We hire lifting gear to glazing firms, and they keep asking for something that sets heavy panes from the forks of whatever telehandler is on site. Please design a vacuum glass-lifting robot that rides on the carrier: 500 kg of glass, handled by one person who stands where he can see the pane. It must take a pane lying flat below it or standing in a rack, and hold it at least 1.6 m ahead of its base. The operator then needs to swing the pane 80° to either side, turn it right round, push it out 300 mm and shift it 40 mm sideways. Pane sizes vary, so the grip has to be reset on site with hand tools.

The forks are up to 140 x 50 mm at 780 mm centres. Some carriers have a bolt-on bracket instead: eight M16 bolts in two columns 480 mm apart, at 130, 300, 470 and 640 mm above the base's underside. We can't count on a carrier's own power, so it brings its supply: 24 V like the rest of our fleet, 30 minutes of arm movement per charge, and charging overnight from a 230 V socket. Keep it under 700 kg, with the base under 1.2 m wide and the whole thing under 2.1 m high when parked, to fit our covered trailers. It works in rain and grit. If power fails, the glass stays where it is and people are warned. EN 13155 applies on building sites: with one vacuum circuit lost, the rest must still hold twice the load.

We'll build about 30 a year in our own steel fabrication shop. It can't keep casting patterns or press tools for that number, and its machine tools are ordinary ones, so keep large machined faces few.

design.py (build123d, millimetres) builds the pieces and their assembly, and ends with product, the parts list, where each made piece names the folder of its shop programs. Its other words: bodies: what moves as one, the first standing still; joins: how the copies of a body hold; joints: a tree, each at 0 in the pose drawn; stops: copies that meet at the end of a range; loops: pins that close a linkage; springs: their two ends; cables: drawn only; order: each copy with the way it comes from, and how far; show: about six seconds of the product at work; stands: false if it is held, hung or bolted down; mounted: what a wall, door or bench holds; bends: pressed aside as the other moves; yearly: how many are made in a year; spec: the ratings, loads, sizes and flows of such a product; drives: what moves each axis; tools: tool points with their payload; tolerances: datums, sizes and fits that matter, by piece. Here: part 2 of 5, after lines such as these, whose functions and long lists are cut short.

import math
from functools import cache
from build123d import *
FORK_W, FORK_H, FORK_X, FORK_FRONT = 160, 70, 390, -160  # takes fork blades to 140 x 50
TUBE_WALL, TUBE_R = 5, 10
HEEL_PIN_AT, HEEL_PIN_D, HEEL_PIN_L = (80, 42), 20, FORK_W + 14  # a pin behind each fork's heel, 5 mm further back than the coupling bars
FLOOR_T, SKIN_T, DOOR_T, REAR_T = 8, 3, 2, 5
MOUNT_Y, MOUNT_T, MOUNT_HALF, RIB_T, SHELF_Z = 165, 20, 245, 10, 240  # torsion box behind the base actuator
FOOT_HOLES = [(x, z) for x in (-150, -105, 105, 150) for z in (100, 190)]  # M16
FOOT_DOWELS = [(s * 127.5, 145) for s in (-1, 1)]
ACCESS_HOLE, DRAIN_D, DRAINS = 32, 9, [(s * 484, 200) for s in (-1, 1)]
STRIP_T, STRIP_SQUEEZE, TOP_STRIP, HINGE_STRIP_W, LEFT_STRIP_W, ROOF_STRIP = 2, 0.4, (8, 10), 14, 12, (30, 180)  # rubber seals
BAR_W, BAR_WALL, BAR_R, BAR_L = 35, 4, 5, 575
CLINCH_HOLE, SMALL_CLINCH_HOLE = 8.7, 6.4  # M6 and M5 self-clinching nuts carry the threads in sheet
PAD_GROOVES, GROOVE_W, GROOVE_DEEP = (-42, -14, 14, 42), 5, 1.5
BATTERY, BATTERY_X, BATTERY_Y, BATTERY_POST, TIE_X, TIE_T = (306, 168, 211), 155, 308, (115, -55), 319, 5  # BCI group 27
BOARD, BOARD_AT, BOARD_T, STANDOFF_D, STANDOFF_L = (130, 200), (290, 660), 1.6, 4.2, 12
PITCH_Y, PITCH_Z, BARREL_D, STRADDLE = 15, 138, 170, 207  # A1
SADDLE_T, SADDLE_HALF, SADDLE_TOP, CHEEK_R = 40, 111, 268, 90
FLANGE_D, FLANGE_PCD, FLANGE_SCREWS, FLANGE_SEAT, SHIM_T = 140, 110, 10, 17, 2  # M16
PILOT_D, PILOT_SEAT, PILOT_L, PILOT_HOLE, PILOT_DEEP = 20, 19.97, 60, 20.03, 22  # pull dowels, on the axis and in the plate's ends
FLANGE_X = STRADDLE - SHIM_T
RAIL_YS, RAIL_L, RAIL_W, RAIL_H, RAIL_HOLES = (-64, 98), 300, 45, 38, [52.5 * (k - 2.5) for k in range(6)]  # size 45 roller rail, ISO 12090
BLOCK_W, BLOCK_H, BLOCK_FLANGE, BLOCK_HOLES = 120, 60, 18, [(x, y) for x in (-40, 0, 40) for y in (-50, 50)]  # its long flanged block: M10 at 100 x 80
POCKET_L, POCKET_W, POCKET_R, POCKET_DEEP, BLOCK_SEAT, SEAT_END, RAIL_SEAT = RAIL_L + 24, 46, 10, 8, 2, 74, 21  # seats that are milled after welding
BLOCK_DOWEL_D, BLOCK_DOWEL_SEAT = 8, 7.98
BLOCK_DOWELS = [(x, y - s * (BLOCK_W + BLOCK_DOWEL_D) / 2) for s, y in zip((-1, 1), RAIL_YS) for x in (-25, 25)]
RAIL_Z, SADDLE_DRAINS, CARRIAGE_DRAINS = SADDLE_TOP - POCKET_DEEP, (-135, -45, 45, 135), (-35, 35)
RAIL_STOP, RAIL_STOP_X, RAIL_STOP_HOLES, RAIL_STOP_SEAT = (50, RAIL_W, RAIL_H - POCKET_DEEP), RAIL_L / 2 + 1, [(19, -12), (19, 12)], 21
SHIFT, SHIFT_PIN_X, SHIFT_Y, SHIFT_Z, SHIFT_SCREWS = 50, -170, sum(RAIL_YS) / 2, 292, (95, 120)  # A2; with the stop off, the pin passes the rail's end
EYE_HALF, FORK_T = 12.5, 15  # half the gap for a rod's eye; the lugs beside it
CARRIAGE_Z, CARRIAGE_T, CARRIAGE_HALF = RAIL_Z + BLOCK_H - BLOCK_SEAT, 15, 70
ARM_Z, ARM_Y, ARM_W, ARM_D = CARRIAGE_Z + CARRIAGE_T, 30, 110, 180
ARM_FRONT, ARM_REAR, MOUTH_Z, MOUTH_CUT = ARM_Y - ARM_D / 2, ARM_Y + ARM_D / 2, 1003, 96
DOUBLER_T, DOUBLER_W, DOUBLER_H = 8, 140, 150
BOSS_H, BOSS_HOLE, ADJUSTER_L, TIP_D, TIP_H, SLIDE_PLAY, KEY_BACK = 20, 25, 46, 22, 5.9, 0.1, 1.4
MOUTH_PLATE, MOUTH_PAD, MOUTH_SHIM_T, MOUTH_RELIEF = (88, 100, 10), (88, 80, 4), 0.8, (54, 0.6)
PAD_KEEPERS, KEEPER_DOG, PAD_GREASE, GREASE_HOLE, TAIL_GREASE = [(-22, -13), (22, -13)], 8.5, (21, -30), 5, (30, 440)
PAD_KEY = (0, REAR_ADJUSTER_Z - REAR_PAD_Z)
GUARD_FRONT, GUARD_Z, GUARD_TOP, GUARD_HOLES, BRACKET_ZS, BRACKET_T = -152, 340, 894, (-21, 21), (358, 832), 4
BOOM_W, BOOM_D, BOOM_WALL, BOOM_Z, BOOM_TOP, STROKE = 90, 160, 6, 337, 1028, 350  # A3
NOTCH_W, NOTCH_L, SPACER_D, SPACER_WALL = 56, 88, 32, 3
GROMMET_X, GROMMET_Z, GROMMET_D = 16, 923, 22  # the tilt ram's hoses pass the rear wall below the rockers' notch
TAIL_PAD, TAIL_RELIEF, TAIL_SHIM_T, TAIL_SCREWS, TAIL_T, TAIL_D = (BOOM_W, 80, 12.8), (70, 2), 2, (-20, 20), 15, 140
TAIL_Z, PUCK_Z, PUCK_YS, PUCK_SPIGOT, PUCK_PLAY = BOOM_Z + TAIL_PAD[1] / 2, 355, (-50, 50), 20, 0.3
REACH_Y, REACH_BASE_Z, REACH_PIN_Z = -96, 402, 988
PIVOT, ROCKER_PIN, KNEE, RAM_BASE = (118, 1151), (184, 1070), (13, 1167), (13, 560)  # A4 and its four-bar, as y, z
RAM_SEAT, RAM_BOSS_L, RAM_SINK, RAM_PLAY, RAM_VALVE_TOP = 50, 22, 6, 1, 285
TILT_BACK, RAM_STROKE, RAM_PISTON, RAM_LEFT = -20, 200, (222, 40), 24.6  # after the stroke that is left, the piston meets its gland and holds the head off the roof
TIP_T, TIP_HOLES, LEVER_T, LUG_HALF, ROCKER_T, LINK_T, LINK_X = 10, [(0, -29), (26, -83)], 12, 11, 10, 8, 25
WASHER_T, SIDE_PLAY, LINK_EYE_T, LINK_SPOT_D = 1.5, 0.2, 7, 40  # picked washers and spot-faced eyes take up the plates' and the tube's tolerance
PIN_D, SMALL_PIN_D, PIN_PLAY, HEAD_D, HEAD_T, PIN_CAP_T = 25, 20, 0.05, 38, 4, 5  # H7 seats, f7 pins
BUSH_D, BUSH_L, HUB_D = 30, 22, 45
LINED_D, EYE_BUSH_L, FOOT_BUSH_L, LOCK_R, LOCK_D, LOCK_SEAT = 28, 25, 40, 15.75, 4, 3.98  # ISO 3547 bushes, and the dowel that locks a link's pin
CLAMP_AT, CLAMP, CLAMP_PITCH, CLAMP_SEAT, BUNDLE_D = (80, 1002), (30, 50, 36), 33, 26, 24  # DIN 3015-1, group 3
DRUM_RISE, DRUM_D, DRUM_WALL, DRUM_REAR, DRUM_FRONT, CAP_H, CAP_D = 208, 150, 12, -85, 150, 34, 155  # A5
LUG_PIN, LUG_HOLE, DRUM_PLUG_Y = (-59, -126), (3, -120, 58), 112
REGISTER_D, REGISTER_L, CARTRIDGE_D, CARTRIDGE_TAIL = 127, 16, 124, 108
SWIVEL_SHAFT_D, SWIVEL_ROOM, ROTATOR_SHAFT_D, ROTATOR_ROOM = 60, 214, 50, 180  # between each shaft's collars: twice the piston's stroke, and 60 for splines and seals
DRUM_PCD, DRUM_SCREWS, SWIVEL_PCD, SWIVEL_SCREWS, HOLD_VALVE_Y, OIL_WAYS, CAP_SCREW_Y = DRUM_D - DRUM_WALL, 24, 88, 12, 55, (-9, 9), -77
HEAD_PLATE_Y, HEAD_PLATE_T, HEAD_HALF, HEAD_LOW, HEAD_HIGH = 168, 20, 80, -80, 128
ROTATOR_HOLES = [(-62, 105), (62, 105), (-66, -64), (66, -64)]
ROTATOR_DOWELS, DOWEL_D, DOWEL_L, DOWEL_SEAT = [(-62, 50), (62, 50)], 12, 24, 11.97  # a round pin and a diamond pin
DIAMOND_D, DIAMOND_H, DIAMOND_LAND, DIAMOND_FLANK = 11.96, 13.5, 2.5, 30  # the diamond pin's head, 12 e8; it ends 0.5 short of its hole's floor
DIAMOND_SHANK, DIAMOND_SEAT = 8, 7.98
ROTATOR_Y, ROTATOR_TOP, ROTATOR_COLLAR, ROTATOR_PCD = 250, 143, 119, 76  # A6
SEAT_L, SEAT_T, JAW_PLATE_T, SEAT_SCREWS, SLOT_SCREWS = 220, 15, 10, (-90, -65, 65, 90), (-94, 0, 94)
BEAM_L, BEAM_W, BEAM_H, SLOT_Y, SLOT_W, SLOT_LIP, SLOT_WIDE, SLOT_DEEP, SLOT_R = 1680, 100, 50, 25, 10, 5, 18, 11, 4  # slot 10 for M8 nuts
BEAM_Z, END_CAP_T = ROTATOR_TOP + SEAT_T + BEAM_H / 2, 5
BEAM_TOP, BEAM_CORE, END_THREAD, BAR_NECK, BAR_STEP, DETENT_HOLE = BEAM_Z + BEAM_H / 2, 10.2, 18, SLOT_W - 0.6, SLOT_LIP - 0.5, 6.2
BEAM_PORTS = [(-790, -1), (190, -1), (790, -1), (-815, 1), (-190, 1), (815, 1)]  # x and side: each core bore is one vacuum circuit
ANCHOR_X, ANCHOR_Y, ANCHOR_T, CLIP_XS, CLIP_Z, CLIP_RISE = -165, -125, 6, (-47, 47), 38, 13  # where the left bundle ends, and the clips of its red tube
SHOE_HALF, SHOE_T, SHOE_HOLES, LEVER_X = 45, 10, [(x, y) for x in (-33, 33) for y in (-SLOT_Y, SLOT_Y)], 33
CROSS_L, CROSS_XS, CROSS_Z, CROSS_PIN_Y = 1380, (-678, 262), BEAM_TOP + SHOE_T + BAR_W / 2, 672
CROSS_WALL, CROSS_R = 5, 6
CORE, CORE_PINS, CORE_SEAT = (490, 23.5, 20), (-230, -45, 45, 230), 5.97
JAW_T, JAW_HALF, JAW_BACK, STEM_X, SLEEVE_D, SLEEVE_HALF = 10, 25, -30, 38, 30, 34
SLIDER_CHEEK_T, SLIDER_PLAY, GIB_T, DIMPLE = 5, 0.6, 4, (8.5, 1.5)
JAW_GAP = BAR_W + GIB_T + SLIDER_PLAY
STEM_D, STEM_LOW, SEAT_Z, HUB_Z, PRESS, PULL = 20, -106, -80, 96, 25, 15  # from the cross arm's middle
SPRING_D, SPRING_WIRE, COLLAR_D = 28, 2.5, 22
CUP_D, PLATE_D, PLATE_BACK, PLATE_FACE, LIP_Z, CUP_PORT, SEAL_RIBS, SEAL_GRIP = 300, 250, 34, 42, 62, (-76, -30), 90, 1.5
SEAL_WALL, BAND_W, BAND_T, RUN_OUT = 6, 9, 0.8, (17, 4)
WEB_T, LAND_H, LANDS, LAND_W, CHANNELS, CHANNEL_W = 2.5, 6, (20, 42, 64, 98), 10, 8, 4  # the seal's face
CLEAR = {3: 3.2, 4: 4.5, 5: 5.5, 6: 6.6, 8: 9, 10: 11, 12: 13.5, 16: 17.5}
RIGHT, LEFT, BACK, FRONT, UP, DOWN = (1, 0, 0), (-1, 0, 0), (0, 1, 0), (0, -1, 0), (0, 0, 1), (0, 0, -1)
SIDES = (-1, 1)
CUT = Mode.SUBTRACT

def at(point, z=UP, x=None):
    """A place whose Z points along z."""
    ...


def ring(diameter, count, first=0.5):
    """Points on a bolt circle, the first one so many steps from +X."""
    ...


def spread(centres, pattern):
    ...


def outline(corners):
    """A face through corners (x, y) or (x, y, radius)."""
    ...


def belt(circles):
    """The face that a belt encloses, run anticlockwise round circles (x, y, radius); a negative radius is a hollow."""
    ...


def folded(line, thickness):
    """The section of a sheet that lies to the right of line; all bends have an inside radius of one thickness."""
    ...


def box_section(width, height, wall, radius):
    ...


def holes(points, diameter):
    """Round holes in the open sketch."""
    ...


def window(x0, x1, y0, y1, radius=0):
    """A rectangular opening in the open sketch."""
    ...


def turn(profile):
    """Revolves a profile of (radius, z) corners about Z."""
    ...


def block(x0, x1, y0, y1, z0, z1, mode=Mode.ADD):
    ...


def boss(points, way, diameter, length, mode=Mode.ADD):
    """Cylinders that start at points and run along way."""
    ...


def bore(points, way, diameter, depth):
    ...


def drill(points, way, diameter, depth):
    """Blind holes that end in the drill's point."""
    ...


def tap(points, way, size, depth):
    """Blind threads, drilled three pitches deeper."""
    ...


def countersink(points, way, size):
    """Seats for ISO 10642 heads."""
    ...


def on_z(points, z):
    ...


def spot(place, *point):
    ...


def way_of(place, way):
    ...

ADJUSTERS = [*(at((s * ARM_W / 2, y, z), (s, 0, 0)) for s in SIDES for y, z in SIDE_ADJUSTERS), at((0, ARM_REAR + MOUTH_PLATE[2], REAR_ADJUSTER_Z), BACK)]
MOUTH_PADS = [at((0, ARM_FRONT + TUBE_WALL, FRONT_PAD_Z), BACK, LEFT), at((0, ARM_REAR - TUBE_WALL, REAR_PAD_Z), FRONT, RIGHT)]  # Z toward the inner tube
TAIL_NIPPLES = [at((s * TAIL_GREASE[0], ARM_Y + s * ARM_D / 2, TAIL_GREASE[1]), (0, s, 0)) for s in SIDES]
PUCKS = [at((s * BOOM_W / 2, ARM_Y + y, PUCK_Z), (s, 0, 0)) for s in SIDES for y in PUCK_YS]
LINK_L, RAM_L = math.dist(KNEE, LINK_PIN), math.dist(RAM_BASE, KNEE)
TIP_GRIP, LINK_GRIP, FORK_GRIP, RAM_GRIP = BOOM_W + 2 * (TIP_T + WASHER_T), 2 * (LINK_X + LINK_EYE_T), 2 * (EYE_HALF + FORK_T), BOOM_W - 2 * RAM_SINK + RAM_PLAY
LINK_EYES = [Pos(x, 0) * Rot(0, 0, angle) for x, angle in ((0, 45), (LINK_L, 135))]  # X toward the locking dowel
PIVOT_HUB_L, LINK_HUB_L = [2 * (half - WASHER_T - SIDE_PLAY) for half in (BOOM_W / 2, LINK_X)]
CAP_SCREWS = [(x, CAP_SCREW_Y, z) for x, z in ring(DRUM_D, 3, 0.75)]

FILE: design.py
def make_rail_stop():
    """Keeps the blocks on their rails while the shift cylinder is unpinned."""
    with BuildPart() as stop:
        Box(*RAIL_STOP, align=(Align.MIN, Align.CENTER, Align.MIN))
        bore(on_z(RAIL_STOP_HOLES, 0), UP, CLEAR[8], RAIL_STOP_SEAT)
        bore(on_z(RAIL_STOP_HOLES, RAIL_STOP_SEAT), UP, 15, RAIL_STOP[2] - RAIL_STOP_SEAT)
    return stop.part


def make_shift_anchor():
    """Takes the shift cylinder's eye, and arches over it to carry the hose bundle."""
    foot = SADDLE_TOP - SHIFT_Z
    with BuildPart() as anchor:
        with BuildSketch():
            add(outline([(-26, foot), (26, foot), (26, 72, 12), (49, 72, 4), (49, 100, 4), (-6, 100, 36), (-6, 32, 20), (-26, 14, 20)]))
            Circle(SMALL_PIN_D / 2, mode=CUT)
        extrude(amount=FORK_T)
    return anchor.part


def make_carriage():
    """Both blocks lie on one milled face, each against two dowels."""
    front, rear, tongue, land = RAIL_YS[0] - BLOCK_W / 2, RAIL_YS[1] + BLOCK_W / 2, SHIFT_SCREWS[1] + 18, 20
    with BuildPart() as carriage:
        with BuildSketch():
            add(outline([(-CARRIAGE_HALF, front, 5), (CARRIAGE_HALF, front, 5), (CARRIAGE_HALF, SHIFT_Y - land, 10), (tongue, SHIFT_Y - land, 10),
                         (tongue, SHIFT_Y + land, 10), (CARRIAGE_HALF, SHIFT_Y + land, 10), (CARRIAGE_HALF, rear, 5), (-CARRIAGE_HALF, rear, 5)]))
            holes(spread([(0, y) for y in RAIL_YS], BLOCK_HOLES), 10)
            holes([(x, SHIFT_Y) for x in SHIFT_SCREWS], CLEAR[12])
            holes([(x, SHIFT_Y) for x in CARRIAGE_DRAINS], DRAIN_D)
            holes(BLOCK_DOWELS, BLOCK_DOWEL_SEAT)
        extrude(amount=CARRIAGE_T)
        block(-CARRIAGE_HALF, SEAT_END, front, rear, 0, BLOCK_SEAT, CUT)
    return carriage.part


def make_outer_tube():
    """Its rear corner is cut away at 45 degrees, so that the rockers can swing down."""
    rear, top, own = ARM_D / 2, MOUTH_Z - ARM_Z, Pos(0, -ARM_Y, -ARM_Z)
    with BuildPart() as tube:
        extrude(box_section(ARM_W, ARM_D, TUBE_WALL, TUBE_R), top)
        extrude(Plane.YZ * outline([(rear - MOUTH_CUT, top), (rear, top - MOUTH_CUT), (rear, top)]), ARM_W, both=True, mode=CUT)
        for place in ADJUSTERS[:4]:
            bore([spot(own * place, 0, 0, 0)], way_of(place, DOWN), BOSS_HOLE, TUBE_WALL)
        for place, points, diameter in ((MOUTH_PADS[0], PAD_KEEPERS, CLEAR[12]), (MOUTH_PADS[1], [PAD_KEY], BOSS_HOLE), *((pad, [PAD_GREASE], GREASE_HOLE) for pad in MOUTH_PADS)):
            bore([spot(own * place, *p, 0) for p in points], way_of(place, DOWN), diameter, TUBE_WALL)
        for place in TAIL_NIPPLES:
            bore([spot(own * place, 0, 0, 0)], way_of(place, DOWN), 6, TUBE_WALL)
    return tube.part


def make_foot_doubler():
    with BuildPart() as doubler:
        extrude(outline([(-DOUBLER_W / 2, 0), (DOUBLER_W / 2, 0), (DOUBLER_W / 2, DOUBLER_H, 40), (-DOUBLER_W / 2, DOUBLER_H, 40)]), DOUBLER_T)
    return doubler.part


def make_adjuster_boss():
    with BuildPart() as part:
        turn([(0, 0), (24, 0), (24, BOSS_H - 3), (21, BOSS_H), (0, BOSS_H)])
        bore([(0, 0, 0)], UP, 24, BOSS_H)  # M24 x 1.5
    return part.part


def backing(points, diameter):
    """Stiffens the outer tube's wall behind a mouth pad, and carries its grease nipple; drawn about the pad."""
    width, height, thickness = MOUTH_PLATE
    with BuildPart() as plate:
        with BuildSketch():
            with Locations((0, (MOUTH_PAD[1] - height) / 2)):
                RectangleRounded(width, height, 8)
            holes(points, diameter)
            holes([PAD_GREASE], 6)
        extrude(amount=thickness)
    return plate.part


def make_mouth_plate():
    return backing(PAD_KEEPERS, 12)


def make_rear_doubler():
    return backing([PAD_KEY], BOSS_HOLE)


def mouth_section():
    """Two dog screws keep the front pad, the rear adjuster's tip the rear one; each fills the flat of the bore, and can't turn."""
    with BuildSketch() as sketch:
        RectangleRounded(*MOUTH_PAD[:2], 2)
        holes(PAD_KEEPERS, KEEPER_DOG + 0.3)
        holes([PAD_KEY], TIP_D + 0.4)
        holes([PAD_GREASE], GREASE_HOLE)
    return sketch.sketch


def make_mouth_pad():
    """Its two rails bear next to the inner tube's corners, where the side walls take the load; the relief between them holds grease."""
    (_, length, thickness), (width, depth) = MOUTH_PAD, MOUTH_RELIEF
    with BuildPart() as pad:
        extrude(mouth_section(), thickness)
        block(-width / 2, width / 2, -length / 2, length / 2, thickness - depth, thickness, CUT)
    return pad.part


def make_mouth_shim():
    """Picked to leave 0.2 mm of play a side on the tubes as rolled."""
    with BuildPart() as shim:
        extrude(mouth_section(), MOUTH_SHIM_T)
    return shim.part


def make_adjuster():
    """An M24 x 1.5 screw for a pin spanner, which carries a wear tip."""
    with BuildPart() as screw:
        turn([(0, 0), (10.8, 0), (12, 1.2), (12, ADJUSTER_L - 1.2), (10.8, ADJUSTER_L), (0, ADJUSTER_L)])
        drill([(0, 0, 0)], UP, 10, 8)
        drill([(s * 6.5, 0, ADJUSTER_L) for s in SIDES], DOWN, 4, 5)
    return screw.part


def make_wear_tip():
    with BuildPart() as tip:
        turn([(0, -TIP_H), (TIP_D / 2 - 0.8, -TIP_H), (TIP_D / 2, 0.8 - TIP_H), (TIP_D / 2, 0), (5.035, 0), (5.035, 5.5), (4.5, 6), (0, 6)])
    return tip.part


def make_wear_puck():
    """Guides the tail sideways; its face is skimmed to suit the tubes as rolled."""
    high, spigot = (ARM_W - BOOM_W) / 2 - TUBE_WALL - PUCK_PLAY, PUCK_SPIGOT / 2 + 0.04
    with BuildPart() as puck:
        turn([(0, -BOOM_WALL), (spigot - 0.6, -BOOM_WALL), (spigot, 0.6 - BOOM_WALL), (spigot, 0), (16, 0), (16, high - 1), (15, high), (0, high)])
    return puck.part


def make_cylinder_lug():
    reach = ARM_FRONT - REACH_Y
    with BuildPart() as lug:
        with BuildSketch():
            add(belt([(reach, -26, 0), (reach, 26, 0), (0, 0, 21)]))
            Circle(SMALL_PIN_D / 2, mode=CUT)
        extrude(amount=FORK_T)
    return lug.part


def make_guard_bracket():
    half, depth = ARM_W / 2 - TUBE_R, ARM_FRONT - GUARD_FRONT - DOOR_T
    with BuildPart() as bracket:
        extrude(folded([(half, depth), (half, 0), (-half, 0), (-half, depth)], BRACKET_T), 12, both=True)
        bore([(x, 0, 0) for x in GUARD_HOLES], BACK, SMALL_CLINCH_HOLE, BRACKET_T)
    return bracket.part


def make_hose_guard():
    half, depth, height = ARM_W / 2, ARM_FRONT - GUARD_FRONT - 1, GUARD_TOP - GUARD_Z
    with BuildPart() as guard:
        extrude(folded([(half, depth), (half, 0), (-half, 0), (-half, depth)], DOOR_T), height)
        extrude(Plane.YZ * outline([(20, -1), (depth + 1, -1), (depth + 1, 135), (32, 135, 50)]), half, both=True, mode=CUT)
        bore([(x, 0, z - GUARD_Z) for x in GUARD_HOLES for z in BRACKET_ZS], BACK, CLEAR[5], DOOR_T)
    return guard.part


# ---------------------------------------------------------------- inner arm and tilt linkage
def make_inner_tube():
    """At its tail the front and rear walls are cut away, so that the pads stand on the edges of the side walls."""
    length = BOOM_TOP - BOOM_Z
    with BuildPart() as tube:
        extrude(box_section(BOOM_W, BOOM_D, BOOM_WALL, TUBE_R), length)
        extrude(Plane.XZ.offset(-BOOM_D / 2) * outline([(-NOTCH_W / 2, length - NOTCH_L, 10), (NOTCH_W / 2, length - NOTCH_L, 10), (NOTCH_W / 2, length), (-NOTCH_W / 2, length)]), BOOM_WALL, mode=CUT)  # for the rockers
        for s in SIDES:
            block(-BOOM_W / 2, BOOM_W / 2, s * TAIL_D / 2, s * BOOM_D / 2, 0, TAIL_PAD[1], CUT)
        bore([(-BOOM_W / 2, RAM_BASE[0] - ARM_Y, RAM_BASE[1] - BOOM_Z)], RIGHT, RAM_SEAT, BOOM_W)
        bore([(GROMMET_X, BOOM_D / 2, GROMMET_Z - BOOM_Z)], FRONT, GROMMET_D, BOOM_WALL)
        for place in PUCKS:
            bore([place.position - Vector(0, ARM_Y, BOOM_Z)], way_of(place, DOWN), PUCK_SPIGOT, BOOM_WALL)
    return tube.part


def make_tail_plate():
    """Ties the side walls together between the tail pads, which are screwed to its edges."""
    with BuildPart() as plate:
        with BuildSketch():
            Rectangle(BOOM_W - 2 * BOOM_WALL, TAIL_D)
            RectangleRounded(44, 76, 12, mode=CUT)
        extrude(amount=TAIL_T)
        for s in SIDES:
            tap([(x, s * TAIL_D / 2, TAIL_T / 2) for x in TAIL_SCREWS], (0, -s, 0), 8, 16)
    return plate.part


def make_tail_pad():
    """Its two rails bear next to the outer tube's corners; a cross groove leads grease to both."""
    (width, length, thickness), (relief, depth) = TAIL_PAD, TAIL_RELIEF
    with BuildPart() as pad:
        Box(*TAIL_PAD, align=(Align.CENTER, Align.CENTER, Align.MIN))
        block(-relief / 2, relief / 2, -length / 2, length / 2, thickness - depth, thickness, CUT)
        block(-width / 2, width / 2, -GROOVE_W / 2, GROOVE_W / 2, thickness - depth, thickness, CUT)
        bore([(x, 0, 0) for x in TAIL_SCREWS], UP, CLEAR[8], thickness)
        countersink([(x, 0, thickness - depth) for x in TAIL_SCREWS], DOWN, 8)
    return pad.part


def make_tail_shim():
    """Picked to leave 0.2 mm of play a side in the outer tube as rolled."""
    with BuildPart() as shim:
        with BuildSketch():
            Rectangle(*TAIL_PAD[:2])
            holes([(x, 0) for x in TAIL_SCREWS], CLEAR[8])
        extrude(amount=TAIL_SHIM_T)
    return shim.part


def make_ram_boss():
    """Spreads the tilt ram's load into the tube's wall, and sinks the pin's head or cap below it."""
    outer, sink = RAM_SEAT / 2 - 0.1, HEAD_D / 2 + 0.5
    with BuildPart() as part:
        turn([(PIN_D / 2, -RAM_BOSS_L), (outer - 1, -RAM_BOSS_L), (outer, 1 - RAM_BOSS_L), (outer, 0), (sink, 0), (sink, -RAM_SINK), (PIN_D / 2, -RAM_SINK)])
    return part.part


def make_tip_cheek():
    """Drawn about the tilt pivot."""
    rocker, eye, clamp = [(y - PIVOT[0], z - PIVOT[1]) for y, z in (ROCKER_PIN, (REACH_Y, REACH_PIN_Z), CLAMP_AT)]
    sole = MOUTH_Z + 3 - PIVOT[1]
    with BuildPart() as cheek:
        with BuildSketch():
            add(belt([(0, 0, 33), (-66, -23, -35), (-124, -88, 30), (-188, -82, -22), (*eye, 27), (-177, sole - 6, -6),
                      (-90, sole, 0), (-13, sole - 71, 5), (22, -143, -30), (*rocker, 28), (72, -22, -30)]))
            holes([(0, 0), rocker, eye], PIN_D)
            holes([(clamp[0], clamp[1] + s * CLAMP_PITCH / 2) for s in SIDES], 6)
            holes(TIP_HOLES, 5)
            window(-118, -31, -121, -88, 13)
        extrude(amount=TIP_T)
    return cheek.part


def make_tip_bridge():
    with BuildPart() as bridge:
        with BuildSketch():
            Rectangle(BOOM_W, 46)
            holes([(0, -23)], 36)
        extrude(amount=LINK_T)
    return bridge.part


def make_rocker():
    """Drawn about its fixed pin; it curves under the tilt pivot to the knee."""
    knee = (KNEE[0] - ROCKER_PIN[0], KNEE[1] - ROCKER_PIN[1])
    with BuildPart() as rocker:
        with BuildSketch():
            add(belt([(0, 0, 32), (-72, 88, -58), (*knee, 32), (-82, 58, 92)]))
            holes([(0, 0)], HUB_D + 0.2)
            holes([knee], LINED_D)
        extrude(amount=ROCKER_T)
    return rocker.part


def make_link():
    """Its eyes are spot-faced to size, however thick the plate was rolled."""
    with BuildPart() as link:
        with BuildSketch():
            SlotCenterPoint((LINK_L / 2, 0), (0, 0), 54)
            holes([(0, 0), (LINK_L, 0)], PIN_D)
            holes([spot(place, LOCK_R, 0, 0)[:2] for place in LINK_EYES], LOCK_SEAT)
        extrude(amount=LINK_T)
        bore([(x, 0, LINK_EYE_T) for x in (0, LINK_L)], UP, LINK_SPOT_D, LINK_T - LINK_EYE_T)
    return link.part


def hub(length):
    """The room between its two bushes is filled through a grease nipple."""
    with BuildPart() as part:
        turn([(BUSH_D / 2, 0.5), (BUSH_D / 2 + 0.5, 0), (HUB_D / 2 - 0.5, 0), (HUB_D / 2, 0.5),
              (HUB_D / 2, length - 0.5), (HUB_D / 2 - 0.5, length), (BUSH_D / 2 + 0.5, length), (BUSH_D / 2, length - 0.5)])
        bore([(HUB_D / 2, 0, length / 2)], LEFT, 6, (HUB_D - BUSH_D) / 2 + 1)  # M6
    return part.part


def make_pivot_hub():
    return hub(PIVOT_HUB_L)


def make_link_hub():
    return hub(LINK_HUB_L)


def make_bush():
    """0.07 tight in its seat; its bore closes by 0.06 as it is pressed in."""
    inner, outer = PIN_D / 2 + 0.035, BUSH_D / 2 + 0.035
    with BuildPart() as part:
        turn([(inner, 0), (outer, 0), (outer, BUSH_L - 0.6), (outer - 0.6, BUSH_L), (inner + 0.5, BUSH_L), (inner, BUSH_L - 0.5)])
    return part.part


def make_thrust_washer():
    """Picked from 0.5 to 2.5 mm, to leave 0.2 mm of play a side on the parts as welded and painted."""
    with BuildPart() as washer:
        with BuildSketch():
            Circle(HEAD_D / 2)
            Circle(PIN_D / 2 + 0.2, mode=CUT)
        extrude(amount=WASHER_T)
    return washer.part


def pin(diameter, grip):
    """A flat-headed pin, held by a pin spanner while its cap is screwed on."""
    radius = (diameter - PIN_PLAY) / 2
    with BuildPart() as part:
        turn([(0, -grip), (radius - 1, -grip), (radius, 1 - grip), (radius, 0), (HEAD_D / 2, 0), (HEAD_D / 2, HEAD_T - 0.5), (HEAD_D / 2 - 0.5, HEAD_T), (0, HEAD_T)])
        tap([(0, 0, -grip)], UP, 6, 14)
        drill([(s * 6.5, 0, HEAD_T) for s in SIDES], DOWN, 4, 4)
    return part.part


def make_pivot_pin():
    return pin(PIN_D, TIP_GRIP)


def make_link_pin():
    """A dowel through its head locks it to the link, so that it turns only in the bushes."""
    with BuildPart() as part:
        add(pin(PIN_D, LINK_GRIP))
        bore([(LOCK_R, 0, 0)], UP, LOCK_D + 0.2, HEAD_T)
    return part.part


def make_fork_pin():
    return pin(SMALL_PIN_D, FORK_GRIP)


def make_ram_pin():
    return pin(PIN_D, RAM_GRIP)


def make_pin_cap():
    with BuildPart() as cap:
        with BuildSketch():
            Circle(HEAD_D / 2)
            Circle(CLEAR[6] / 2, mode=CUT)
        extrude(amount=PIN_CAP_T)
        countersink([(0, 0, PIN_CAP_T)], DOWN, 6)
    return cap.part


def make_eye_spacer():
    with BuildPart() as spacer:
        with BuildSketch():
            Circle(SPACER_D / 2)
            Circle(SPACER_D / 2 - SPACER_WALL, mode=CUT)
        extrude(amount=BOOM_W / 2 - EYE_HALF - 0.3)
    return spacer.part


# ---------------------------------------------------------------- drum and head
def make_drum():
    """Drawn along Z; its Y points away from the glass. Cartridge and cap sit in a turned register at each end, clear of the welded length."""
    radius, inner, seat = DRUM_D / 2, DRUM_D / 2 - DRUM_WALL, REGISTER_D / 2
    with BuildPart() as drum:
        turn([(inner, DRUM_REAR + REGISTER_L + 0.5), (seat, DRUM_REAR + REGISTER_L), (seat, DRUM_REAR + 0.5), (seat + 0.5, DRUM_REAR), (radius, DRUM_REAR),
              (radius, DRUM_FRONT), (seat + 0.5, DRUM_FRONT), (seat, DRUM_FRONT - 0.5), (seat, DRUM_FRONT - REGISTER_L), (inner, DRUM_FRONT - REGISTER_L - 0.5)])
        bore([(-radius, 0, DRUM_PLUG_Y)], RIGHT, 6, DRUM_WALL + 1)
        tap(on_z(ring(DRUM_PCD, DRUM_SCREWS), DRUM_FRONT), DOWN, 6, 14)
        for x, y, z in CAP_SCREWS:
            bore([(x, -z, y)], (-x, z, 0), 6, DRUM_WALL + 1)
        bore([(0, -radius, HOLD_VALVE_Y + s * 25) for s in SIDES], BACK, 6, DRUM_WALL + 1)
        bore([(0, -radius, HOLD_VALVE_Y + y) for y in OIL_WAYS], BACK, 11, DRUM_WALL + 1)  # for the holding valve's oil tubes
    return drum.part


def make_drum_lug():
    seam = -math.sqrt((DRUM_D / 2) ** 2 - LUG_HALF ** 2)
    with BuildPart() as lug:
        with BuildSketch():
            add(belt([(82, seam, 0), (DRUM_REAR + 3, seam, 0), (*LUG_PIN, 31), (-62, -196, -26), (0, -DRUM_RISE, 33)]))
            holes([LUG_PIN, (0, -DRUM_RISE)], HUB_D + 0.2)
            holes([LUG_HOLE[:2]], LUG_HOLE[2])
        extrude(amount=LEVER_T)
    return lug.part


def make_drum_cap():
    radius, spigot = CAP_D / 2, REGISTER_D / 2 - 0.3
    with BuildPart() as cap:
        turn([(0, CAP_H - 8), (spigot - 8, CAP_H - 8), (spigot - 8, -15), (spigot - 1, -15), (spigot, -14), (spigot, 0), (radius, 0), (radius, CAP_H - 14), (radius - 14, CAP_H), (0, CAP_H)])
    return cap.part


def make_head_plate():
    with BuildPart() as plate:
        with BuildSketch():
            add(outline([(-HEAD_HALF, HEAD_LOW, 3), (HEAD_HALF, HEAD_LOW, 3), (HEAD_HALF, HEAD_HIGH, 3), (-HEAD_HALF, HEAD_HIGH, 3)]))
            holes(ring(SWIVEL_PCD, SWIVEL_SCREWS) + ROTATOR_HOLES, CLEAR[10])
            holes(ROTATOR_DOWELS[:1], DOWEL_SEAT)
            holes(ROTATOR_DOWELS[1:], DIAMOND_SEAT)
        extrude(amount=HEAD_PLATE_T)
        bore(on_z(ring(SWIVEL_PCD, SWIVEL_SCREWS), 0), UP, 18, 10.5)
        bore(on_z(ROTATOR_HOLES, HEAD_PLATE_T), DOWN, 18, 10.5)
    return plate.part


def make_beam_seat():
    with BuildPart() as seat:
        with BuildSketch():
            Rectangle(SEAT_L, BEAM_W)
            holes(ring(ROTATOR_PCD, 6), CLEAR[10])
            Circle(DOWEL_SEAT / 2, mode=CUT)
        extrude(amount=SEAT_T)
        countersink(on_z(ring(ROTATOR_PCD, 6), SEAT_T), DOWN, 10)
        for s in SIDES:
            tap([(x, s * BEAM_W / 2, SEAT_T / 2) for x in SEAT_SCREWS], (0, -s, 0), 8, 16)
    return seat.part

def make_beam_clamp():
    with BuildPart() as clamp:
        with BuildSketch():
            add(outline([(-SEAT_L / 2, 0, 3), (SEAT_L / 2, 0, 3), (SEAT_L / 2, 58, 3), (-SEAT_L / 2, 58, 3)]))
            holes([(x, SEAT_T / 2) for x in SEAT_SCREWS] + [(x, BEAM_Z - ROTATOR_TOP) for x in SLOT_SCREWS], CLEAR[8])
            holes([(x, CLIP_Z) for x in CLIP_XS], 5)
        extrude(amount=JAW_PLATE_T)
    return clamp.part


def make_bundle_bracket():
    """Anchors the left bundle under the beam, so that nothing pulls on the vacuum fittings."""
    with BuildPart() as bracket:
        with BuildSketch():
            add(outline([(-14, SLOT_Y + 14, 6), (-14, ANCHOR_Y + 35, 10), (-27, ANCHOR_Y + 15, 6), (-27, ANCHOR_Y - 15, 6), (27, ANCHOR_Y - 15, 6), (27, ANCHOR_Y + 15, 6), (14, ANCHOR_Y + 35, 10), (14, SLOT_Y + 14, 6)]))
            holes([(0, s * SLOT_Y) for s in SIDES], CLEAR[8])
            holes([(s * CLAMP_PITCH / 2, ANCHOR_Y) for s in SIDES], 6)
        extrude(amount=ANCHOR_T)
    return bracket.part


def beam_section():
    """A heavy 100 x 50 profile with six slots; X runs across the beam. With one circuit lost it is twisted by 1,575 Nm, and bears 150 MPa at the slots' rounded floors."""
    slot = outline([(-SLOT_W / 2, 1), (-SLOT_W / 2, -SLOT_LIP), (-SLOT_WIDE / 2, -SLOT_LIP, 0.6), (-SLOT_WIDE / 2, -SLOT_DEEP, SLOT_R),
                    (SLOT_WIDE / 2, -SLOT_DEEP, SLOT_R), (SLOT_WIDE / 2, -SLOT_LIP, 0.6), (SLOT_W / 2, -SLOT_LIP), (SLOT_W / 2, 1)])
    with BuildSketch() as section:
        RectangleRounded(BEAM_W, BEAM_H, 3)
        with Locations(*[Pos(x, s * BEAM_H / 2) * Rot(0, 0, 90 - 90 * s) for x in (-SLOT_Y, SLOT_Y) for s in SIDES], *[Pos(s * BEAM_W / 2, 0) * Rot(0, 0, -90 * s) for s in SIDES]):
            add(slot, mode=CUT)
        RectangleRounded(18, 32, 8, mode=CUT)
        with GridLocations(84.5, 34.5, 2, 2):
            RectangleRounded(8.5, 8.5, 2, mode=CUT)
        holes([(s * SLOT_Y, 0) for s in SIDES], BEAM_CORE)
    return section.sketch


def make_beam():
    with BuildPart() as beam:
        extrude(Plane.YZ * beam_section(), BEAM_L / 2, both=True)
        for s in SIDES:
            bore([(s * BEAM_L / 2, y * SLOT_Y, 0) for y in SIDES], (-s, 0, 0), 12, END_THREAD)
        for x, s in BEAM_PORTS:
            bore([(x, s * (BEAM_W / 2 - SLOT_DEEP), 0)], (0, -s, 0), 8, BEAM_W / 2 - SLOT_DEEP - SLOT_Y)
        bore([(0, 0, -BEAM_H / 2)], UP, DOWEL_D + 0.2, 12)
    return beam.part


def make_end_cap():
    with BuildPart() as cap:
        with BuildSketch():
            RectangleRounded(BEAM_W, BEAM_H, 3)
            holes([(s * SLOT_Y, 0) for s in SIDES], CLEAR[12])
        extrude(amount=END_CAP_T)
    return cap.part


def make_cross_arm():
    with BuildPart() as arm:
        extrude(box_section(BAR_W, BAR_W, CROSS_WALL, CROSS_R), CROSS_L / 2, both=True)
        bore([(0, -BAR_W / 2, s * CROSS_PIN_Y) for s in SIDES], BACK, DETENT_HOLE, BAR_W)
        bore([(-BAR_W / 2, 0, z) for z in CORE_PINS], RIGHT, CORE_SEAT, BAR_W)
    return arm.part


def make_arm_core():
    """Pinned inside the cross arm's middle. With one circuit lost and the slider at its end, it takes a fifth of the moment, and leaves the tube 240 MPa."""
    with BuildPart() as core:
        with BuildSketch():
            RectangleRounded(*CORE[:2], 5)
            holes([(x, 0) for x in CORE_PINS], CORE_SEAT)
        extrude(amount=CORE[2])
    return core.part


def make_shoe():
    with BuildPart() as shoe:
        with BuildSketch():
            RectangleRounded(2 * SHOE_HALF, BEAM_W, 4)
            holes(SHOE_HOLES, CLEAR[8])
            holes([(LEVER_X, 0)], 8)
        extrude(amount=SHOE_T)
    return shoe.part


def make_slot_bar():
    """Runs in the beam's slot; the shoe's screws draw it up against the slot's lips."""
    neck, wide, under, foot = BAR_NECK / 2, 8, -BAR_STEP, -BAR_STEP - 4
    with BuildPart() as bar:
        extrude(Plane.YZ * outline([(-neck, 0), (-neck, under), (-wide, under), (-wide, foot), (wide, foot), (wide, under), (neck, under), (neck, 0)]), SHOE_HALF, both=True)
        bore([(x, 0, 0) for x, y in SHOE_HOLES if y > 0], DOWN, 8, -foot)
    return bar.part


def make_slider_jaw():
    """Two jaws and two cheeks are welded into a box round the cross arm; the lever screws through the lower jaw."""
    with BuildPart() as jaw:
        with BuildSketch():
            add(outline([(JAW_BACK, -JAW_HALF, 3), (STEM_X + JAW_HALF, -JAW_HALF, 3), (STEM_X + JAW_HALF, JAW_HALF, 3), (JAW_BACK, JAW_HALF, 3)]))
            holes([(STEM_X, 0)], SLEEVE_D + 0.3)
            holes([(0, 0)], 8)
        extrude(amount=JAW_T)
    return jaw.part


def make_slider_cheek():
    with BuildPart() as cheek:
        with BuildSketch():
            Rectangle(2 * JAW_HALF, JAW_GAP)
        extrude(amount=SLIDER_CHEEK_T)
    return cheek.part


def make_slider_gib():
    """Loose in the slider: the lever's tip stands in its dimple and presses it on the cross arm, whatever the tube's size."""
    with BuildPart() as gib:
        with BuildSketch():
            RectangleRounded(BAR_W - 1, 2 * JAW_HALF, 2)
        extrude(amount=GIB_T)
        bore([(0, 0, GIB_T)], DOWN, *DIMPLE)
    return gib.part


def make_stem_sleeve():
    with BuildPart() as sleeve:
        turn([(0, -SLEEVE_HALF), (SLEEVE_D / 2 - 0.5, -SLEEVE_HALF), (SLEEVE_D / 2, 0.5 - SLEEVE_HALF), (SLEEVE_D / 2, SLEEVE_HALF - 0.5), (SLEEVE_D / 2 - 0.5, SLEEVE_HALF), (0, SLEEVE_HALF)])
        bore([(0, 0, -SLEEVE_HALF)], UP, STEM_D, 2 * SLEEVE_HALF)
    return sleeve.part


def make_cup_stem():
    """M16 at both ends; its collar meets the sleeve when the cup is pressed home."""
    guide, collar, low, high = (STEM_D - 0.08) / 2, COLLAR_D / 2, -SLEEVE_HALF - PULL, SLEEVE_HALF + PRESS
    with BuildPart() as stem:
        turn([(0, STEM_LOW), (6.5, STEM_LOW), (8, STEM_LOW + 1.5), (8, low), (guide - 0.5, low), (guide, low + 0.5), (guide, high), (collar, high),
              (collar, HUB_Z), (8, HUB_Z), (8, HUB_Z + 20.5), (6.5, HUB_Z + 22), (0, HUB_Z + 22)])
    return stem.part


def make_spring_seat():
    """Its nose meets the sleeve when the load pulls the cup out."""
    nose = -SLEEVE_HALF - PULL - SEAT_Z
    with BuildPart() as seat:
        turn([(8.25, -4), (15, -4), (15, 0), (COLLAR_D / 2, 0), (COLLAR_D / 2, nose), (8.25, nose)])
    return seat.part


def spring(length):
    with BuildPart() as coil:
        with BuildSketch():
            Circle(SPRING_D / 2)
            Circle(SPRING_D / 2 - SPRING_WIRE, mode=CUT)
        extrude(amount=length)
    return coil.part


def make_upper_spring():
    return spring(HUB_Z - SLEEVE_HALF)


def make_lower_spring():
    return spring(-SLEEVE_HALF - SEAT_Z)


def make_cup_plate():
    rim = PLATE_D / 2
    with BuildPart() as plate:
        turn([(0, 0), (21, 0), (22, 1), (22, 10), (34, 10, 8), (38, PLATE_BACK, 16), (rim, PLATE_BACK), (rim, PLATE_FACE - 1), (rim - 1, PLATE_FACE), (0, PLATE_FACE)])
        tap([(0, 0, 0)], UP, 16, 25)
        bore([(0, 0, 0)], UP, *RUN_OUT)  # clears the end of the stem's thread
        bore([(*CUP_PORT, PLATE_BACK)], UP, 10, PLATE_FACE - PLATE_BACK)  # M10 x 1
    return plate.part


def seal_section():
    """The seal covers the plate's face; its collar is stretched over the rim, where a band squeezes it. Its lip seals; ring lands carry the glass and grip it."""
    rim, lip, collar, web, land = PLATE_D / 2, CUP_D / 2, PLATE_D / 2 + SEAL_WALL, PLATE_FACE + WEB_T, PLATE_FACE + LAND_H
    lands = [p for r in LANDS[::-1] for p in ((r + LAND_W / 2 + 0.5, web), (r + LAND_W / 2, land), (r - LAND_W / 2, land), (r - LAND_W / 2 - 0.5, web))]
    return [(rim - SEAL_GRIP, PLATE_BACK - 4), (collar, PLATE_BACK - 4), (collar, PLATE_FACE - 1), (collar + 4, PLATE_FACE - 1), (lip, LIP_Z - 3), (lip, LIP_Z), (lip - 3, LIP_Z),
            (collar, land), (rim - 10, land), (rim - 10.5, web), *lands, (0, web), (0, PLATE_FACE), (rim - SEAL_GRIP, PLATE_FACE)]


def make_cup_seal():
    """Channels through the lands lead the vacuum out to the lip."""
    collar, lip, web = PLATE_D / 2 + SEAL_WALL, CUP_D / 2, PLATE_FACE + WEB_T
    rib = extrude(Plane.XZ * outline([(collar + 3, PLATE_FACE - 1), (collar + 6.5, PLATE_FACE - 1), (lip - 3, LIP_Z - 7), (lip - 5, LIP_Z - 7), (collar + 3, PLATE_FACE + 1)]), 1.6, both=True)
    with BuildPart() as seal:
        turn(seal_section())
        with PolarLocations(0, SEAL_RIBS):
            add(rib)
        with BuildSketch(Plane.XY.offset(web)):
            with PolarLocations(collar / 2 + 5, CHANNELS):
                Rectangle(collar - 7, CHANNEL_W)
        extrude(amount=LIP_Z - web, mode=CUT)
        bore([(*CUP_PORT, PLATE_FACE)], UP, 12, WEB_T)
    return seal.part


# ---------------------------------------------------------------- bought: screws and nuts
def hexagon(flats, z0, z1, mode=Mode.ADD):
    extrude(Plane.XY.offset(z0) * outline(ring(flats / math.cos(math.pi / 6), 6, 0)), z1 - z0, mode=mode)


@cache
def cap_screw(size, length):
    head, key = {3: (5.5, 2.5), 5: (8.5, 4), 6: (10, 5), 8: (13, 6), 10: (16, 8), 12: (18, 10), 16: (24, 14)}[size]
    with BuildPart() as screw:  # ISO 4762
        turn([(0, -length), (size / 2, -length), (size / 2, 0), (head / 2, 0), (head / 2, size), (0, size)])
        hexagon(key, size / 2, size, CUT)
    return screw.part


@cache
def button_screw(size, length):
    head, high, key = {5: (9.5, 2.75, 3), 6: (10.5, 3.3, 4)}[size]
    with BuildPart() as screw:  # ISO 7380
        turn([(0, -length), (size / 2, -length), (size / 2, 0), (head / 2, 0), (head / 2, 0.3 * high), (0.62 * key, high), (0, high)])
        hexagon(key, 0.35 * high, high, CUT)
    return screw.part


@cache
def flat_screw(size, length):
    with BuildPart() as screw:  # ISO 10642
        turn([(0, -length), (size / 2, -length), (size / 2, -0.62 * size), (1.12 * size, 0), (0, 0)])
        hexagon(0.6 * size, -0.4 * size, 0, CUT)
    return screw.part


@cache
def hex_bolt(size, length):
    flats, high = {12: (18, 7.5)}[size]
    with BuildPart() as bolt:  # ISO 4017
        hexagon(flats, 0, high)
        boss([(0, 0, 0)], DOWN, size, length)
    return bolt.part


@cache
def stud(size, length):
    with BuildPart() as rod:
        boss([(0, 0, 0)], DOWN, size, length)
    return rod.part


@cache
def nut(size, flats, height):
    with BuildPart() as part:
        hexagon(flats, 0, height)
        bore([(0, 0, 0)], UP, size, height)
    return part.part


@cache
def nylon_nut(size):
    flats, height, collar, overall = {8: (13, 6.8, 12, 9.2), 16: (24, 14.8, 22, 19.6)}[size]
    with BuildPart() as part:  # ISO 7040
        hexagon(flats, 0, height)
        boss([(0, 0, height)], UP, collar, overall - height)
        bore([(0, 0, 0)], UP, size, overall)
    return part.part


@cache
def clinch_nut(size):
    shank, body, height = {5: (SMALL_CLINCH_HOLE, 8.7, 2), 6: (CLINCH_HOLE, 11, 4)}[size]
    with BuildPart() as part:
        turn([(size / 2, -0.9), (shank / 2, -0.9), (shank / 2, 0), (body / 2, 0), (body / 2, height), (size / 2, height)])
    return part.part


@cache
def dowel(size, length):
    radius, lead_in = size / 2, size / 10
    with BuildPart() as part:  # ISO 2338
        turn([(0, 0), (radius - lead_in, 0), (radius, lead_in), (radius, length - lead_in), (radius - lead_in, length), (0, length)])
    return part.part


def make_diamond_pin():
    """Pressed in to its shoulder, with its two lands square to the line between the pins: it clocks the rotator, and lets the holes' distances differ by 0.17 each way."""
    tip, land, shank, shoulder, top = DIAMOND_D / 2, DIAMOND_LAND / 2, DIAMOND_SHANK / 2, DOWEL_L / 2, DOWEL_L / 2 + DIAMOND_H
    waist = land + tip * math.tan(math.radians(DIAMOND_FLANK))
    with BuildPart() as pin:
        turn([(0, 0), (shank - 1, 0), (shank, 1), (shank, shoulder), (tip, shoulder), (tip, top - 1), (tip - 1, top), (0, top)])
        extrude(outline([(waist, 0), (land, tip), (-land, tip), (-waist, 0), (-land, -tip), (land, -tip)]), top, mode=Mode.INTERSECT)
    return pin.part


def make_pull_dowel():
    """Its M10 thread takes a puller; a flat lets the air out of a blind hole."""
    with BuildPart() as part:  # ISO 8735
        add(dowel(PILOT_D, PILOT_L))
        tap([(0, 0, PILOT_L)], DOWN, 10, 18)
    return part.part


def make_pin_shim():
    """Picked from 0.1 to 2 mm, so that the cap seats on its pin and leaves the cheeks free."""
    with BuildPart() as shim:  # DIN 988
        turn([(PIN_D / 2, 0), (17.5, 0), (17.5, WASHER_T), (PIN_D / 2, WASHER_T)])
    return shim.part


def make_heel_pin():
    """Its two balls lock behind the cradle's outer wall until the button is pressed."""
    radius = HEEL_PIN_D / 2
    with BuildPart() as part:
        turn([(0, -HEEL_PIN_L), (radius - 2, -HEEL_PIN_L), (radius, 4 - HEEL_PIN_L), (radius, 0), (14, 0), (14, 3), (10, 6), (10, 14), (18, 19), (18, 22), (6, 22), (6, 26), (0, 26)])
        with Locations(*[(s * (radius - 2.7), 0, -FORK_W - 2.2) for s in SIDES]):
            Sphere(3.5)
    return part.part


def make_grommet():
    seat, hole = GROMMET_D / 2, GROMMET_D / 2 - 2.5
    with BuildPart() as part:
        turn([(hole, 2), (seat + 2.5, 2), (seat + 2.5, 0), (seat, 0), (seat, -BOOM_WALL), (seat + 1, -BOOM_WALL), (seat - 1, -BOOM_WALL - 3), (hole, -BOOM_WALL - 3)])
    return part.part


def make_grease_nipple():
    with BuildPart() as nipple:  # DIN 71412
        hexagon(7, 0, 3)
        turn([(0, -6), (3, -6), (3, 0), (2.4, 0), (2.4, 6), (3.25, 7.5), (2, 10), (0, 10)])
    return nipple.part


def make_pad_keeper():
    with BuildPart() as screw:  # ISO 4028, M12 x 20
        turn([(0, -20), (KEEPER_DOG / 2, -20), (KEEPER_DOG / 2, -14), (6, -14), (6, 0), (0, 0)])
        hexagon(6, -5, 0, CUT)
    return screw.part


@cache
def lined_bush(length):
    with BuildPart() as part:  # ISO 3547
        turn([(PIN_D / 2, 0), (LINED_D / 2 - 0.3, 0), (LINED_D / 2, 0.6), (LINED_D / 2, length - 0.6), (LINED_D / 2 - 0.3, length), (PIN_D / 2, length)])
    return part.part


def make_toothed_washer():
    with BuildPart() as washer:  # DIN 6798
        turn([(3.2, 0), (5.5, 0), (5.5, 2.1), (3.2, 2.1)])
    return washer.part


def make_hole_plug():
    seat = ACCESS_HOLE / 2
    with BuildPart() as plug:
        turn([(0, 0), (seat - 1.5, 0), (seat - 1.5, -REAR_T - 3), (seat - 0.5, -REAR_T - 3), (seat + 0.4, -REAR_T), (seat, -REAR_T), (seat, 0), (seat + 2, 0), (seat + 2, 1.5), (0, 1.5)])
    return plug.part


@cache
def strip(length, width, thickness=STRIP_T):
    with BuildPart() as part:
        Box(length, width, thickness, align=(Align.CENTER, Align.CENTER, Align.MIN))
    return part.part


def make_earth_stud():
    with BuildPart() as part:
        turn([(0, 0), (3, 0), (3, 19.4), (2.4, 20), (0, 20)])
    return part.part


def make_seal_clamp():
    inner = PLATE_D / 2 + SEAL_WALL
    with BuildPart() as clamp:  # DIN 3017
        turn([(inner, 0), (inner + BAND_T, 0), (inner + BAND_T, BAND_W), (inner, BAND_W)])
        block(inner, inner + 9, -9, 9, 0, BAND_W)
        boss([(inner + 5, 9, BAND_W / 2)], BACK, 7, 8)
    return clamp.part


def make_tube_clip():
    """A P-clip for 8 mm tube, which runs along X."""
    with BuildPart() as clip:
        block(-6, 6, -6, CLIP_RISE, 0, 1)
        boss([(-6, CLIP_RISE, 5)], RIGHT, 10, 12)
        bore([(-6, CLIP_RISE, 5)], RIGHT, 8, 12)
        bore([(0, 0, 0)], UP, CLEAR[5], 1)
    return clip.part


def make_standoff():
    with BuildPart() as standoff:
        turn([(1.5, 0), (STANDOFF_D / 2, 0), (STANDOFF_D / 2, STANDOFF_L), (1.5, STANDOFF_L)])
    return standoff.part


def make_slot_nut():
    with BuildPart() as part:
        extrude(Plane.YZ * outline([(-8, -SLOT_LIP), (-8, -10, 3), (8, -10, 3), (8, -SLOT_LIP)]), 10, both=True)
        block(-10, 10, -4.8, 4.8, -1, -SLOT_LIP)
        bore([(0, 0, 0)], DOWN, 8, 10)
    return part.part


@cache
def clamp_lever(length):
    """An adjustable lever on an M8 stud; the handle points along X."""
    with BuildPart() as lever:
        turn([(0, -length), (4, -length), (4, 0), (7, 0), (7, 8), (9, 9), (9, 26), (7, 29), (0, 29)])
        extrude(Plane.XZ * outline([(5, 15), (60, 30, 8), (80, 30, 3), (80, 37, 3), (58, 37, 10), (5, 26)]), 5, both=True)
    return lever.part


def make_detent_pin():
    with BuildPart() as part:
        turn([(0, -44), (2.2, -44), (3, -43), (3, -41), (3.5, -38), (3.5, -37), (3, -BAR_W - 0.5), (3, 0), (4.5, 0), (4.5, 7), (0, 7)])
        with Locations(at((0, 0, 17), BACK)):
            Torus(13, 1)
    return part.part


# ---------------------------------------------------------------- bought: drives (their insides stay undrawn)
def make_pitch_housing():
    """Helical rotary actuator with feet; drawn along Z, its X toward the feet."""
    end, foot = STRADDLE - 3, MOUNT_Y - PITCH_Y
    with BuildPart() as housing:
        turn([(70.1, -end), (BARREL_D / 2 - 2, -end), (BARREL_D / 2, 2 - end), (BARREL_D / 2, 35), (BARREL_D / 2 + 1, 38), (BARREL_D / 2 + 1, 62), (BARREL_D / 2, 65), (BARREL_D / 2, end - 2),
              (BARREL_D / 2 - 2, end), (70.1, end), (70.1, STRADDLE - 28.1), (40.1, STRADDLE - 28.1), (40.1, 28.1 - STRADDLE), (70.1, 28.1 - STRADDLE)])
        for s in SIDES:
            extrude(Plane.XY.offset(s * 127.5) * outline([(60, -55), (foot, -58), (foot, 72), (foot - 40, 72), (52, 62), (74, 0)]), 45, both=True)
        block(80, 125, -28, 28, -40, 40)  # counterbalance valve
        bore([(foot, z - PITCH_Z, x) for x, z in FOOT_HOLES], LEFT, 16, 30)
        bore([(foot, z - PITCH_Z, x) for x, z in FOOT_DOWELS], LEFT, DOWEL_D + 0.03, 14)
    return housing.part


def make_pitch_shaft():
    face, rim = FLANGE_X, FLANGE_D / 2
    with BuildPart() as shaft:
        turn([(0, -face), (rim, -face), (rim, 28 - STRADDLE), (40, 28 - STRADDLE), (40, STRADDLE - 28), (rim, STRADDLE - 28), (rim, face), (0, face)])
        for s in SIDES:
            bore(on_z(ring(FLANGE_PCD, FLANGE_SCREWS), s * face), (0, 0, -s), 16, 24)
            bore([(0, 0, s * face)], (0, 0, -s), PILOT_HOLE, PILOT_DEEP)
    return shaft.part


def rail_section(play=0):
    wide = RAIL_W / 2 + play
    half = [(wide, -play), (wide, 13 + play), (wide - 6, 18 + play), (wide - 6, 24 - play), (wide, 29 - play), (wide, RAIL_H + play)]
    return Plane.YZ * outline(half + [(-y, z) for y, z in half[::-1]])


def make_shift_rail():
    with BuildPart() as rail:
        extrude(rail_section(), RAIL_L / 2, both=True)
        bore([(x, 0, RAIL_H) for x in RAIL_HOLES], DOWN, 14, RAIL_H)
        bore([(x, 0, RAIL_H) for x in RAIL_HOLES], DOWN, 20, RAIL_H - RAIL_SEAT)
    return rail.part


def make_shift_block():
    with BuildPart() as part:
        block(-95, 95, -41.5, 41.5, 9.5, BLOCK_H - 1)
        block(-71, 71, -BLOCK_W / 2, BLOCK_W / 2, BLOCK_H - BLOCK_FLANGE, BLOCK_H)
        extrude(rail_section(0.05), 96, both=True, mode=CUT)
        bore(on_z(BLOCK_HOLES, BLOCK_H), DOWN, 10.5, BLOCK_FLANGE)
    return part.part


def barrel(outer, inner, rod, base, floor, gland, end):
    """A cylinder's barrel along Z: closed from base to floor, bored to gland, and guiding its rod to end."""
    turn([(0, base), (outer / 2, base), (outer / 2, end - 2), (outer / 2 - 2, end), (rod / 2 + 0.04, end), (rod / 2 + 0.04, gland), (inner / 2 + 0.04, gland), (inner / 2 + 0.04, floor), (0, floor)])


def piston(inner, rod, start, length, end):
    turn([(0, start), (inner / 2, start), (inner / 2, start + length), (rod / 2, start + length), (rod / 2, end), (0, end)])


def eye(z, outer, width, inner):
    """An eye on the Z axis, for a pin along X."""
    boss([(-width / 2, 0, z)], RIGHT, outer, width)
    bore([(-width / 2 - 20, 0, z)], RIGHT, inner, width + 40)


def make_shift_barrel():
    """32/20 x 100; Z points to the rod's eye and Y up; its cap holds a holding valve, and is screwed to the carriage."""
    top = CARRIAGE_Z - SHIFT_Z
    with BuildPart() as part:
        barrel(40, 32, 20, -82, -68, 48, 62)
        block(-20, 20, -20, top, -135, -80)
        bore([(0, top, -x) for x in SHIFT_SCREWS], FRONT, 12, 20)
    return part.part


def make_shift_rod():
    with BuildPart() as rod:
        piston(32, 20, -18, 16, -SHIFT_PIN_X - 12)
        block(0.3 - EYE_HALF, EYE_HALF - 0.3, SADDLE_TOP - SHIFT_Z + 0.5, 0, -SHIFT_PIN_X - 20, -SHIFT_PIN_X + 20)
        eye(-SHIFT_PIN_X, 40, 2 * EYE_HALF - 0.6, SMALL_PIN_D)
    return rod.part


def make_reach_barrel():
    """50/30 x 350, with a holding valve at its base."""
    with BuildPart() as part:
        barrel(60, 50, 30, 30, 50, 50 + 36 + STROKE, 475)
        block(-12, 12, -16, 16, 12, 31)
        eye(0, 42, 2 * EYE_HALF - 0.6, SMALL_PIN_D)
        block(-12, 12, -44, -27, 95, 140)
    return part.part


def make_reach_rod():
    shoulder = REACH_PIN_Z - REACH_BASE_Z - 50
    with BuildPart() as rod:
        piston(50, 30, 50, 36, shoulder)
        boss([(0, 0, shoulder)], UP, 20, 20)
    return rod.part


def make_rod_end():
    with BuildPart() as part:
        boss([(0, 0, -50)], UP, 30, 28)
        eye(0, 50, 2 * EYE_HALF - 0.6, PIN_D)
        bore([(0, 0, -50)], UP, 20, 24)
    return part.part


def make_tilt_barrel():
    """65/25 x 200, with a bushed foot and a holding valve."""
    width, gland = BOOM_W - 2 * (RAM_BOSS_L + RAM_PLAY), sum(RAM_PISTON) + RAM_LEFT
    with BuildPart() as part:
        barrel(75, 65, 25, 27, gland - RAM_PISTON[1] - RAM_STROKE, gland, 350)
        block(-width / 2, width / 2, -20, 20, 0, 28)
        eye(0, 50, width, LINED_D)
        block(-26, 26, 33, 62, RAM_VALVE_TOP - 60, RAM_VALVE_TOP)
    return part.part


def make_tilt_rod():
    with BuildPart() as rod:
        piston(65, 25, *RAM_PISTON, RAM_L - 39)
        block(-11, 11, -13, 13, RAM_L - 40, RAM_L - 20)
        eye(RAM_L, 60, EYE_BUSH_L, LINED_D)
    return rod.part


def make_swivel_housing():
    """Helical rotary actuator as a flanged cartridge, drawn along Z; its tail, with the rear thrust bearing, reaches into the drum's cap."""
    body, pilot, face, tail = CARTRIDGE_D / 2, REGISTER_D / 2 - 0.05, DRUM_FRONT + 14, CARTRIDGE_TAIL / 2
    journal, front, rear = SWIVEL_SHAFT_D / 2 + 0.1, DRUM_FRONT - 6, DRUM_FRONT - 6 - SWIVEL_ROOM
    with BuildPart() as housing:
        turn([(0, rear - 36), (tail - 1, rear - 36), (tail, rear - 35), (tail, rear + 2), (body - 1, rear + 2), (body, rear + 3), (body, DRUM_FRONT - 14), (pilot, DRUM_FRONT - 12), (pilot, DRUM_FRONT),
              (76, DRUM_FRONT), (76, face), (55.1, face), (55.1, front - 0.1), (journal, front - 0.1), (journal, rear + 0.1), (45.1, rear + 0.1), (45.1, rear - 24.1), (0, rear - 24.1)])
        bore(on_z(ring(DRUM_PCD, DRUM_SCREWS), face), DOWN, CLEAR[6], 14)
        bore(on_z(ring(DRUM_PCD, DRUM_SCREWS), face), DOWN, 11, 6.5)
        bore([(0, -body, HOLD_VALVE_Y + y) for y in OIL_WAYS], BACK, 10.1, 11)
    return housing.part


def make_swivel_shaft():
    journal, front, rear = SWIVEL_SHAFT_D / 2, DRUM_FRONT - 6, DRUM_FRONT - 6 - SWIVEL_ROOM
    with BuildPart() as shaft:
        turn([(0, rear - 24), (45, rear - 24), (45, rear), (journal, rear), (journal, front), (55, front), (55, HEAD_PLATE_Y), (0, HEAD_PLATE_Y)])
        bore(on_z(ring(SWIVEL_PCD, SWIVEL_SCREWS), HEAD_PLATE_Y), DOWN, 10, 19)
    return shaft.part


def make_holding_valve():
    """Sold with the swivel actuator; two tubes with O-rings carry the oil through the drum's wall into its ports."""
    with BuildPart() as valve:
        block(-20, 20, -34, 34, DRUM_D / 2 - 4, DRUM_D / 2 + 20)
        bore([(0, -34, 0)], BACK, DRUM_D, 68)
        boss([(0, y, DRUM_D / 2 + 1) for y in OIL_WAYS], DOWN, 10, DRUM_WALL + 11)
        boss([(s * 10, -34, DRUM_D / 2 + 10) for s in SIDES], FRONT, 14, 14)
        bore([(0, s * 25, DRUM_D / 2 + 20) for s in SIDES], DOWN, CLEAR[6], 25)
    return valve.part


def make_rotator_housing():
    """Helical rotary actuator in a block, with its holding valve on the far side; the bore runs on into a boss underneath."""
    near, journal, high, low = HEAD_PLATE_Y + HEAD_PLATE_T - ROTATOR_Y, ROTATOR_SHAFT_D / 2 + 0.1, ROTATOR_COLLAR, ROTATOR_COLLAR - ROTATOR_ROOM
    with BuildPart() as housing:
        block(-HEAD_HALF, HEAD_HALF, near, -near, -48, ROTATOR_TOP - 4)
        block(-HEAD_HALF, HEAD_HALF, near, near + 20, -76, -48)
        for s in SIDES:
            block(s * (HEAD_HALF - 8), s * HEAD_HALF, near + 6, -near - 6, -42, 88, CUT)
        block(-40, 40, -near, 44 - near, -46, 40)
        boss([(-64, 22 - near, -18)], RIGHT, 22, 128)
        turn([(0, -48), (61, -48), (61, low - 7), (48, low - 20), (0, low - 20)])
        revolve(Plane.XZ * outline([(0, low - 14.1), (42.1, low - 14.1), (42.1, low + 0.1), (journal, low + 0.1), (journal, high - 0.1), (50.1, high - 0.1), (50.1, ROTATOR_TOP), (0, ROTATOR_TOP)]).face(), Axis.Z, mode=CUT)
        bore([(x, near, z) for x, z in ROTATOR_HOLES], BACK, 10, 18)
        bore([(x, near, z) for x, z in ROTATOR_DOWELS], BACK, DOWEL_D + 0.03, 14)
    return housing.part


def make_rotator_shaft():
    journal, high, low = ROTATOR_SHAFT_D / 2, ROTATOR_COLLAR, ROTATOR_COLLAR - ROTATOR_ROOM
    with BuildPart() as shaft:
        turn([(0, low - 14), (42, low - 14), (42, low), (journal, low), (journal, high), (50, high), (50, ROTATOR_TOP), (0, ROTATOR_TOP)])
        bore(on_z(ring(ROTATOR_PCD, 6), ROTATOR_TOP), DOWN, 10, 19)
    return shaft.part


# ---------------------------------------------------------------- bought: supply, valves and controls
def make_battery():
    length, width, height = BATTERY
    with BuildPart() as battery:
        extrude(outline([(x * length / 2, y * width / 2, 6) for x, y in ((-1, -1), (1, -1), (1, 1), (-1, 1))]), height)
        boss([(s * BATTERY_POST[0], BATTERY_POST[1], height) for s in SIDES], UP, 18, 12)
    return battery.part
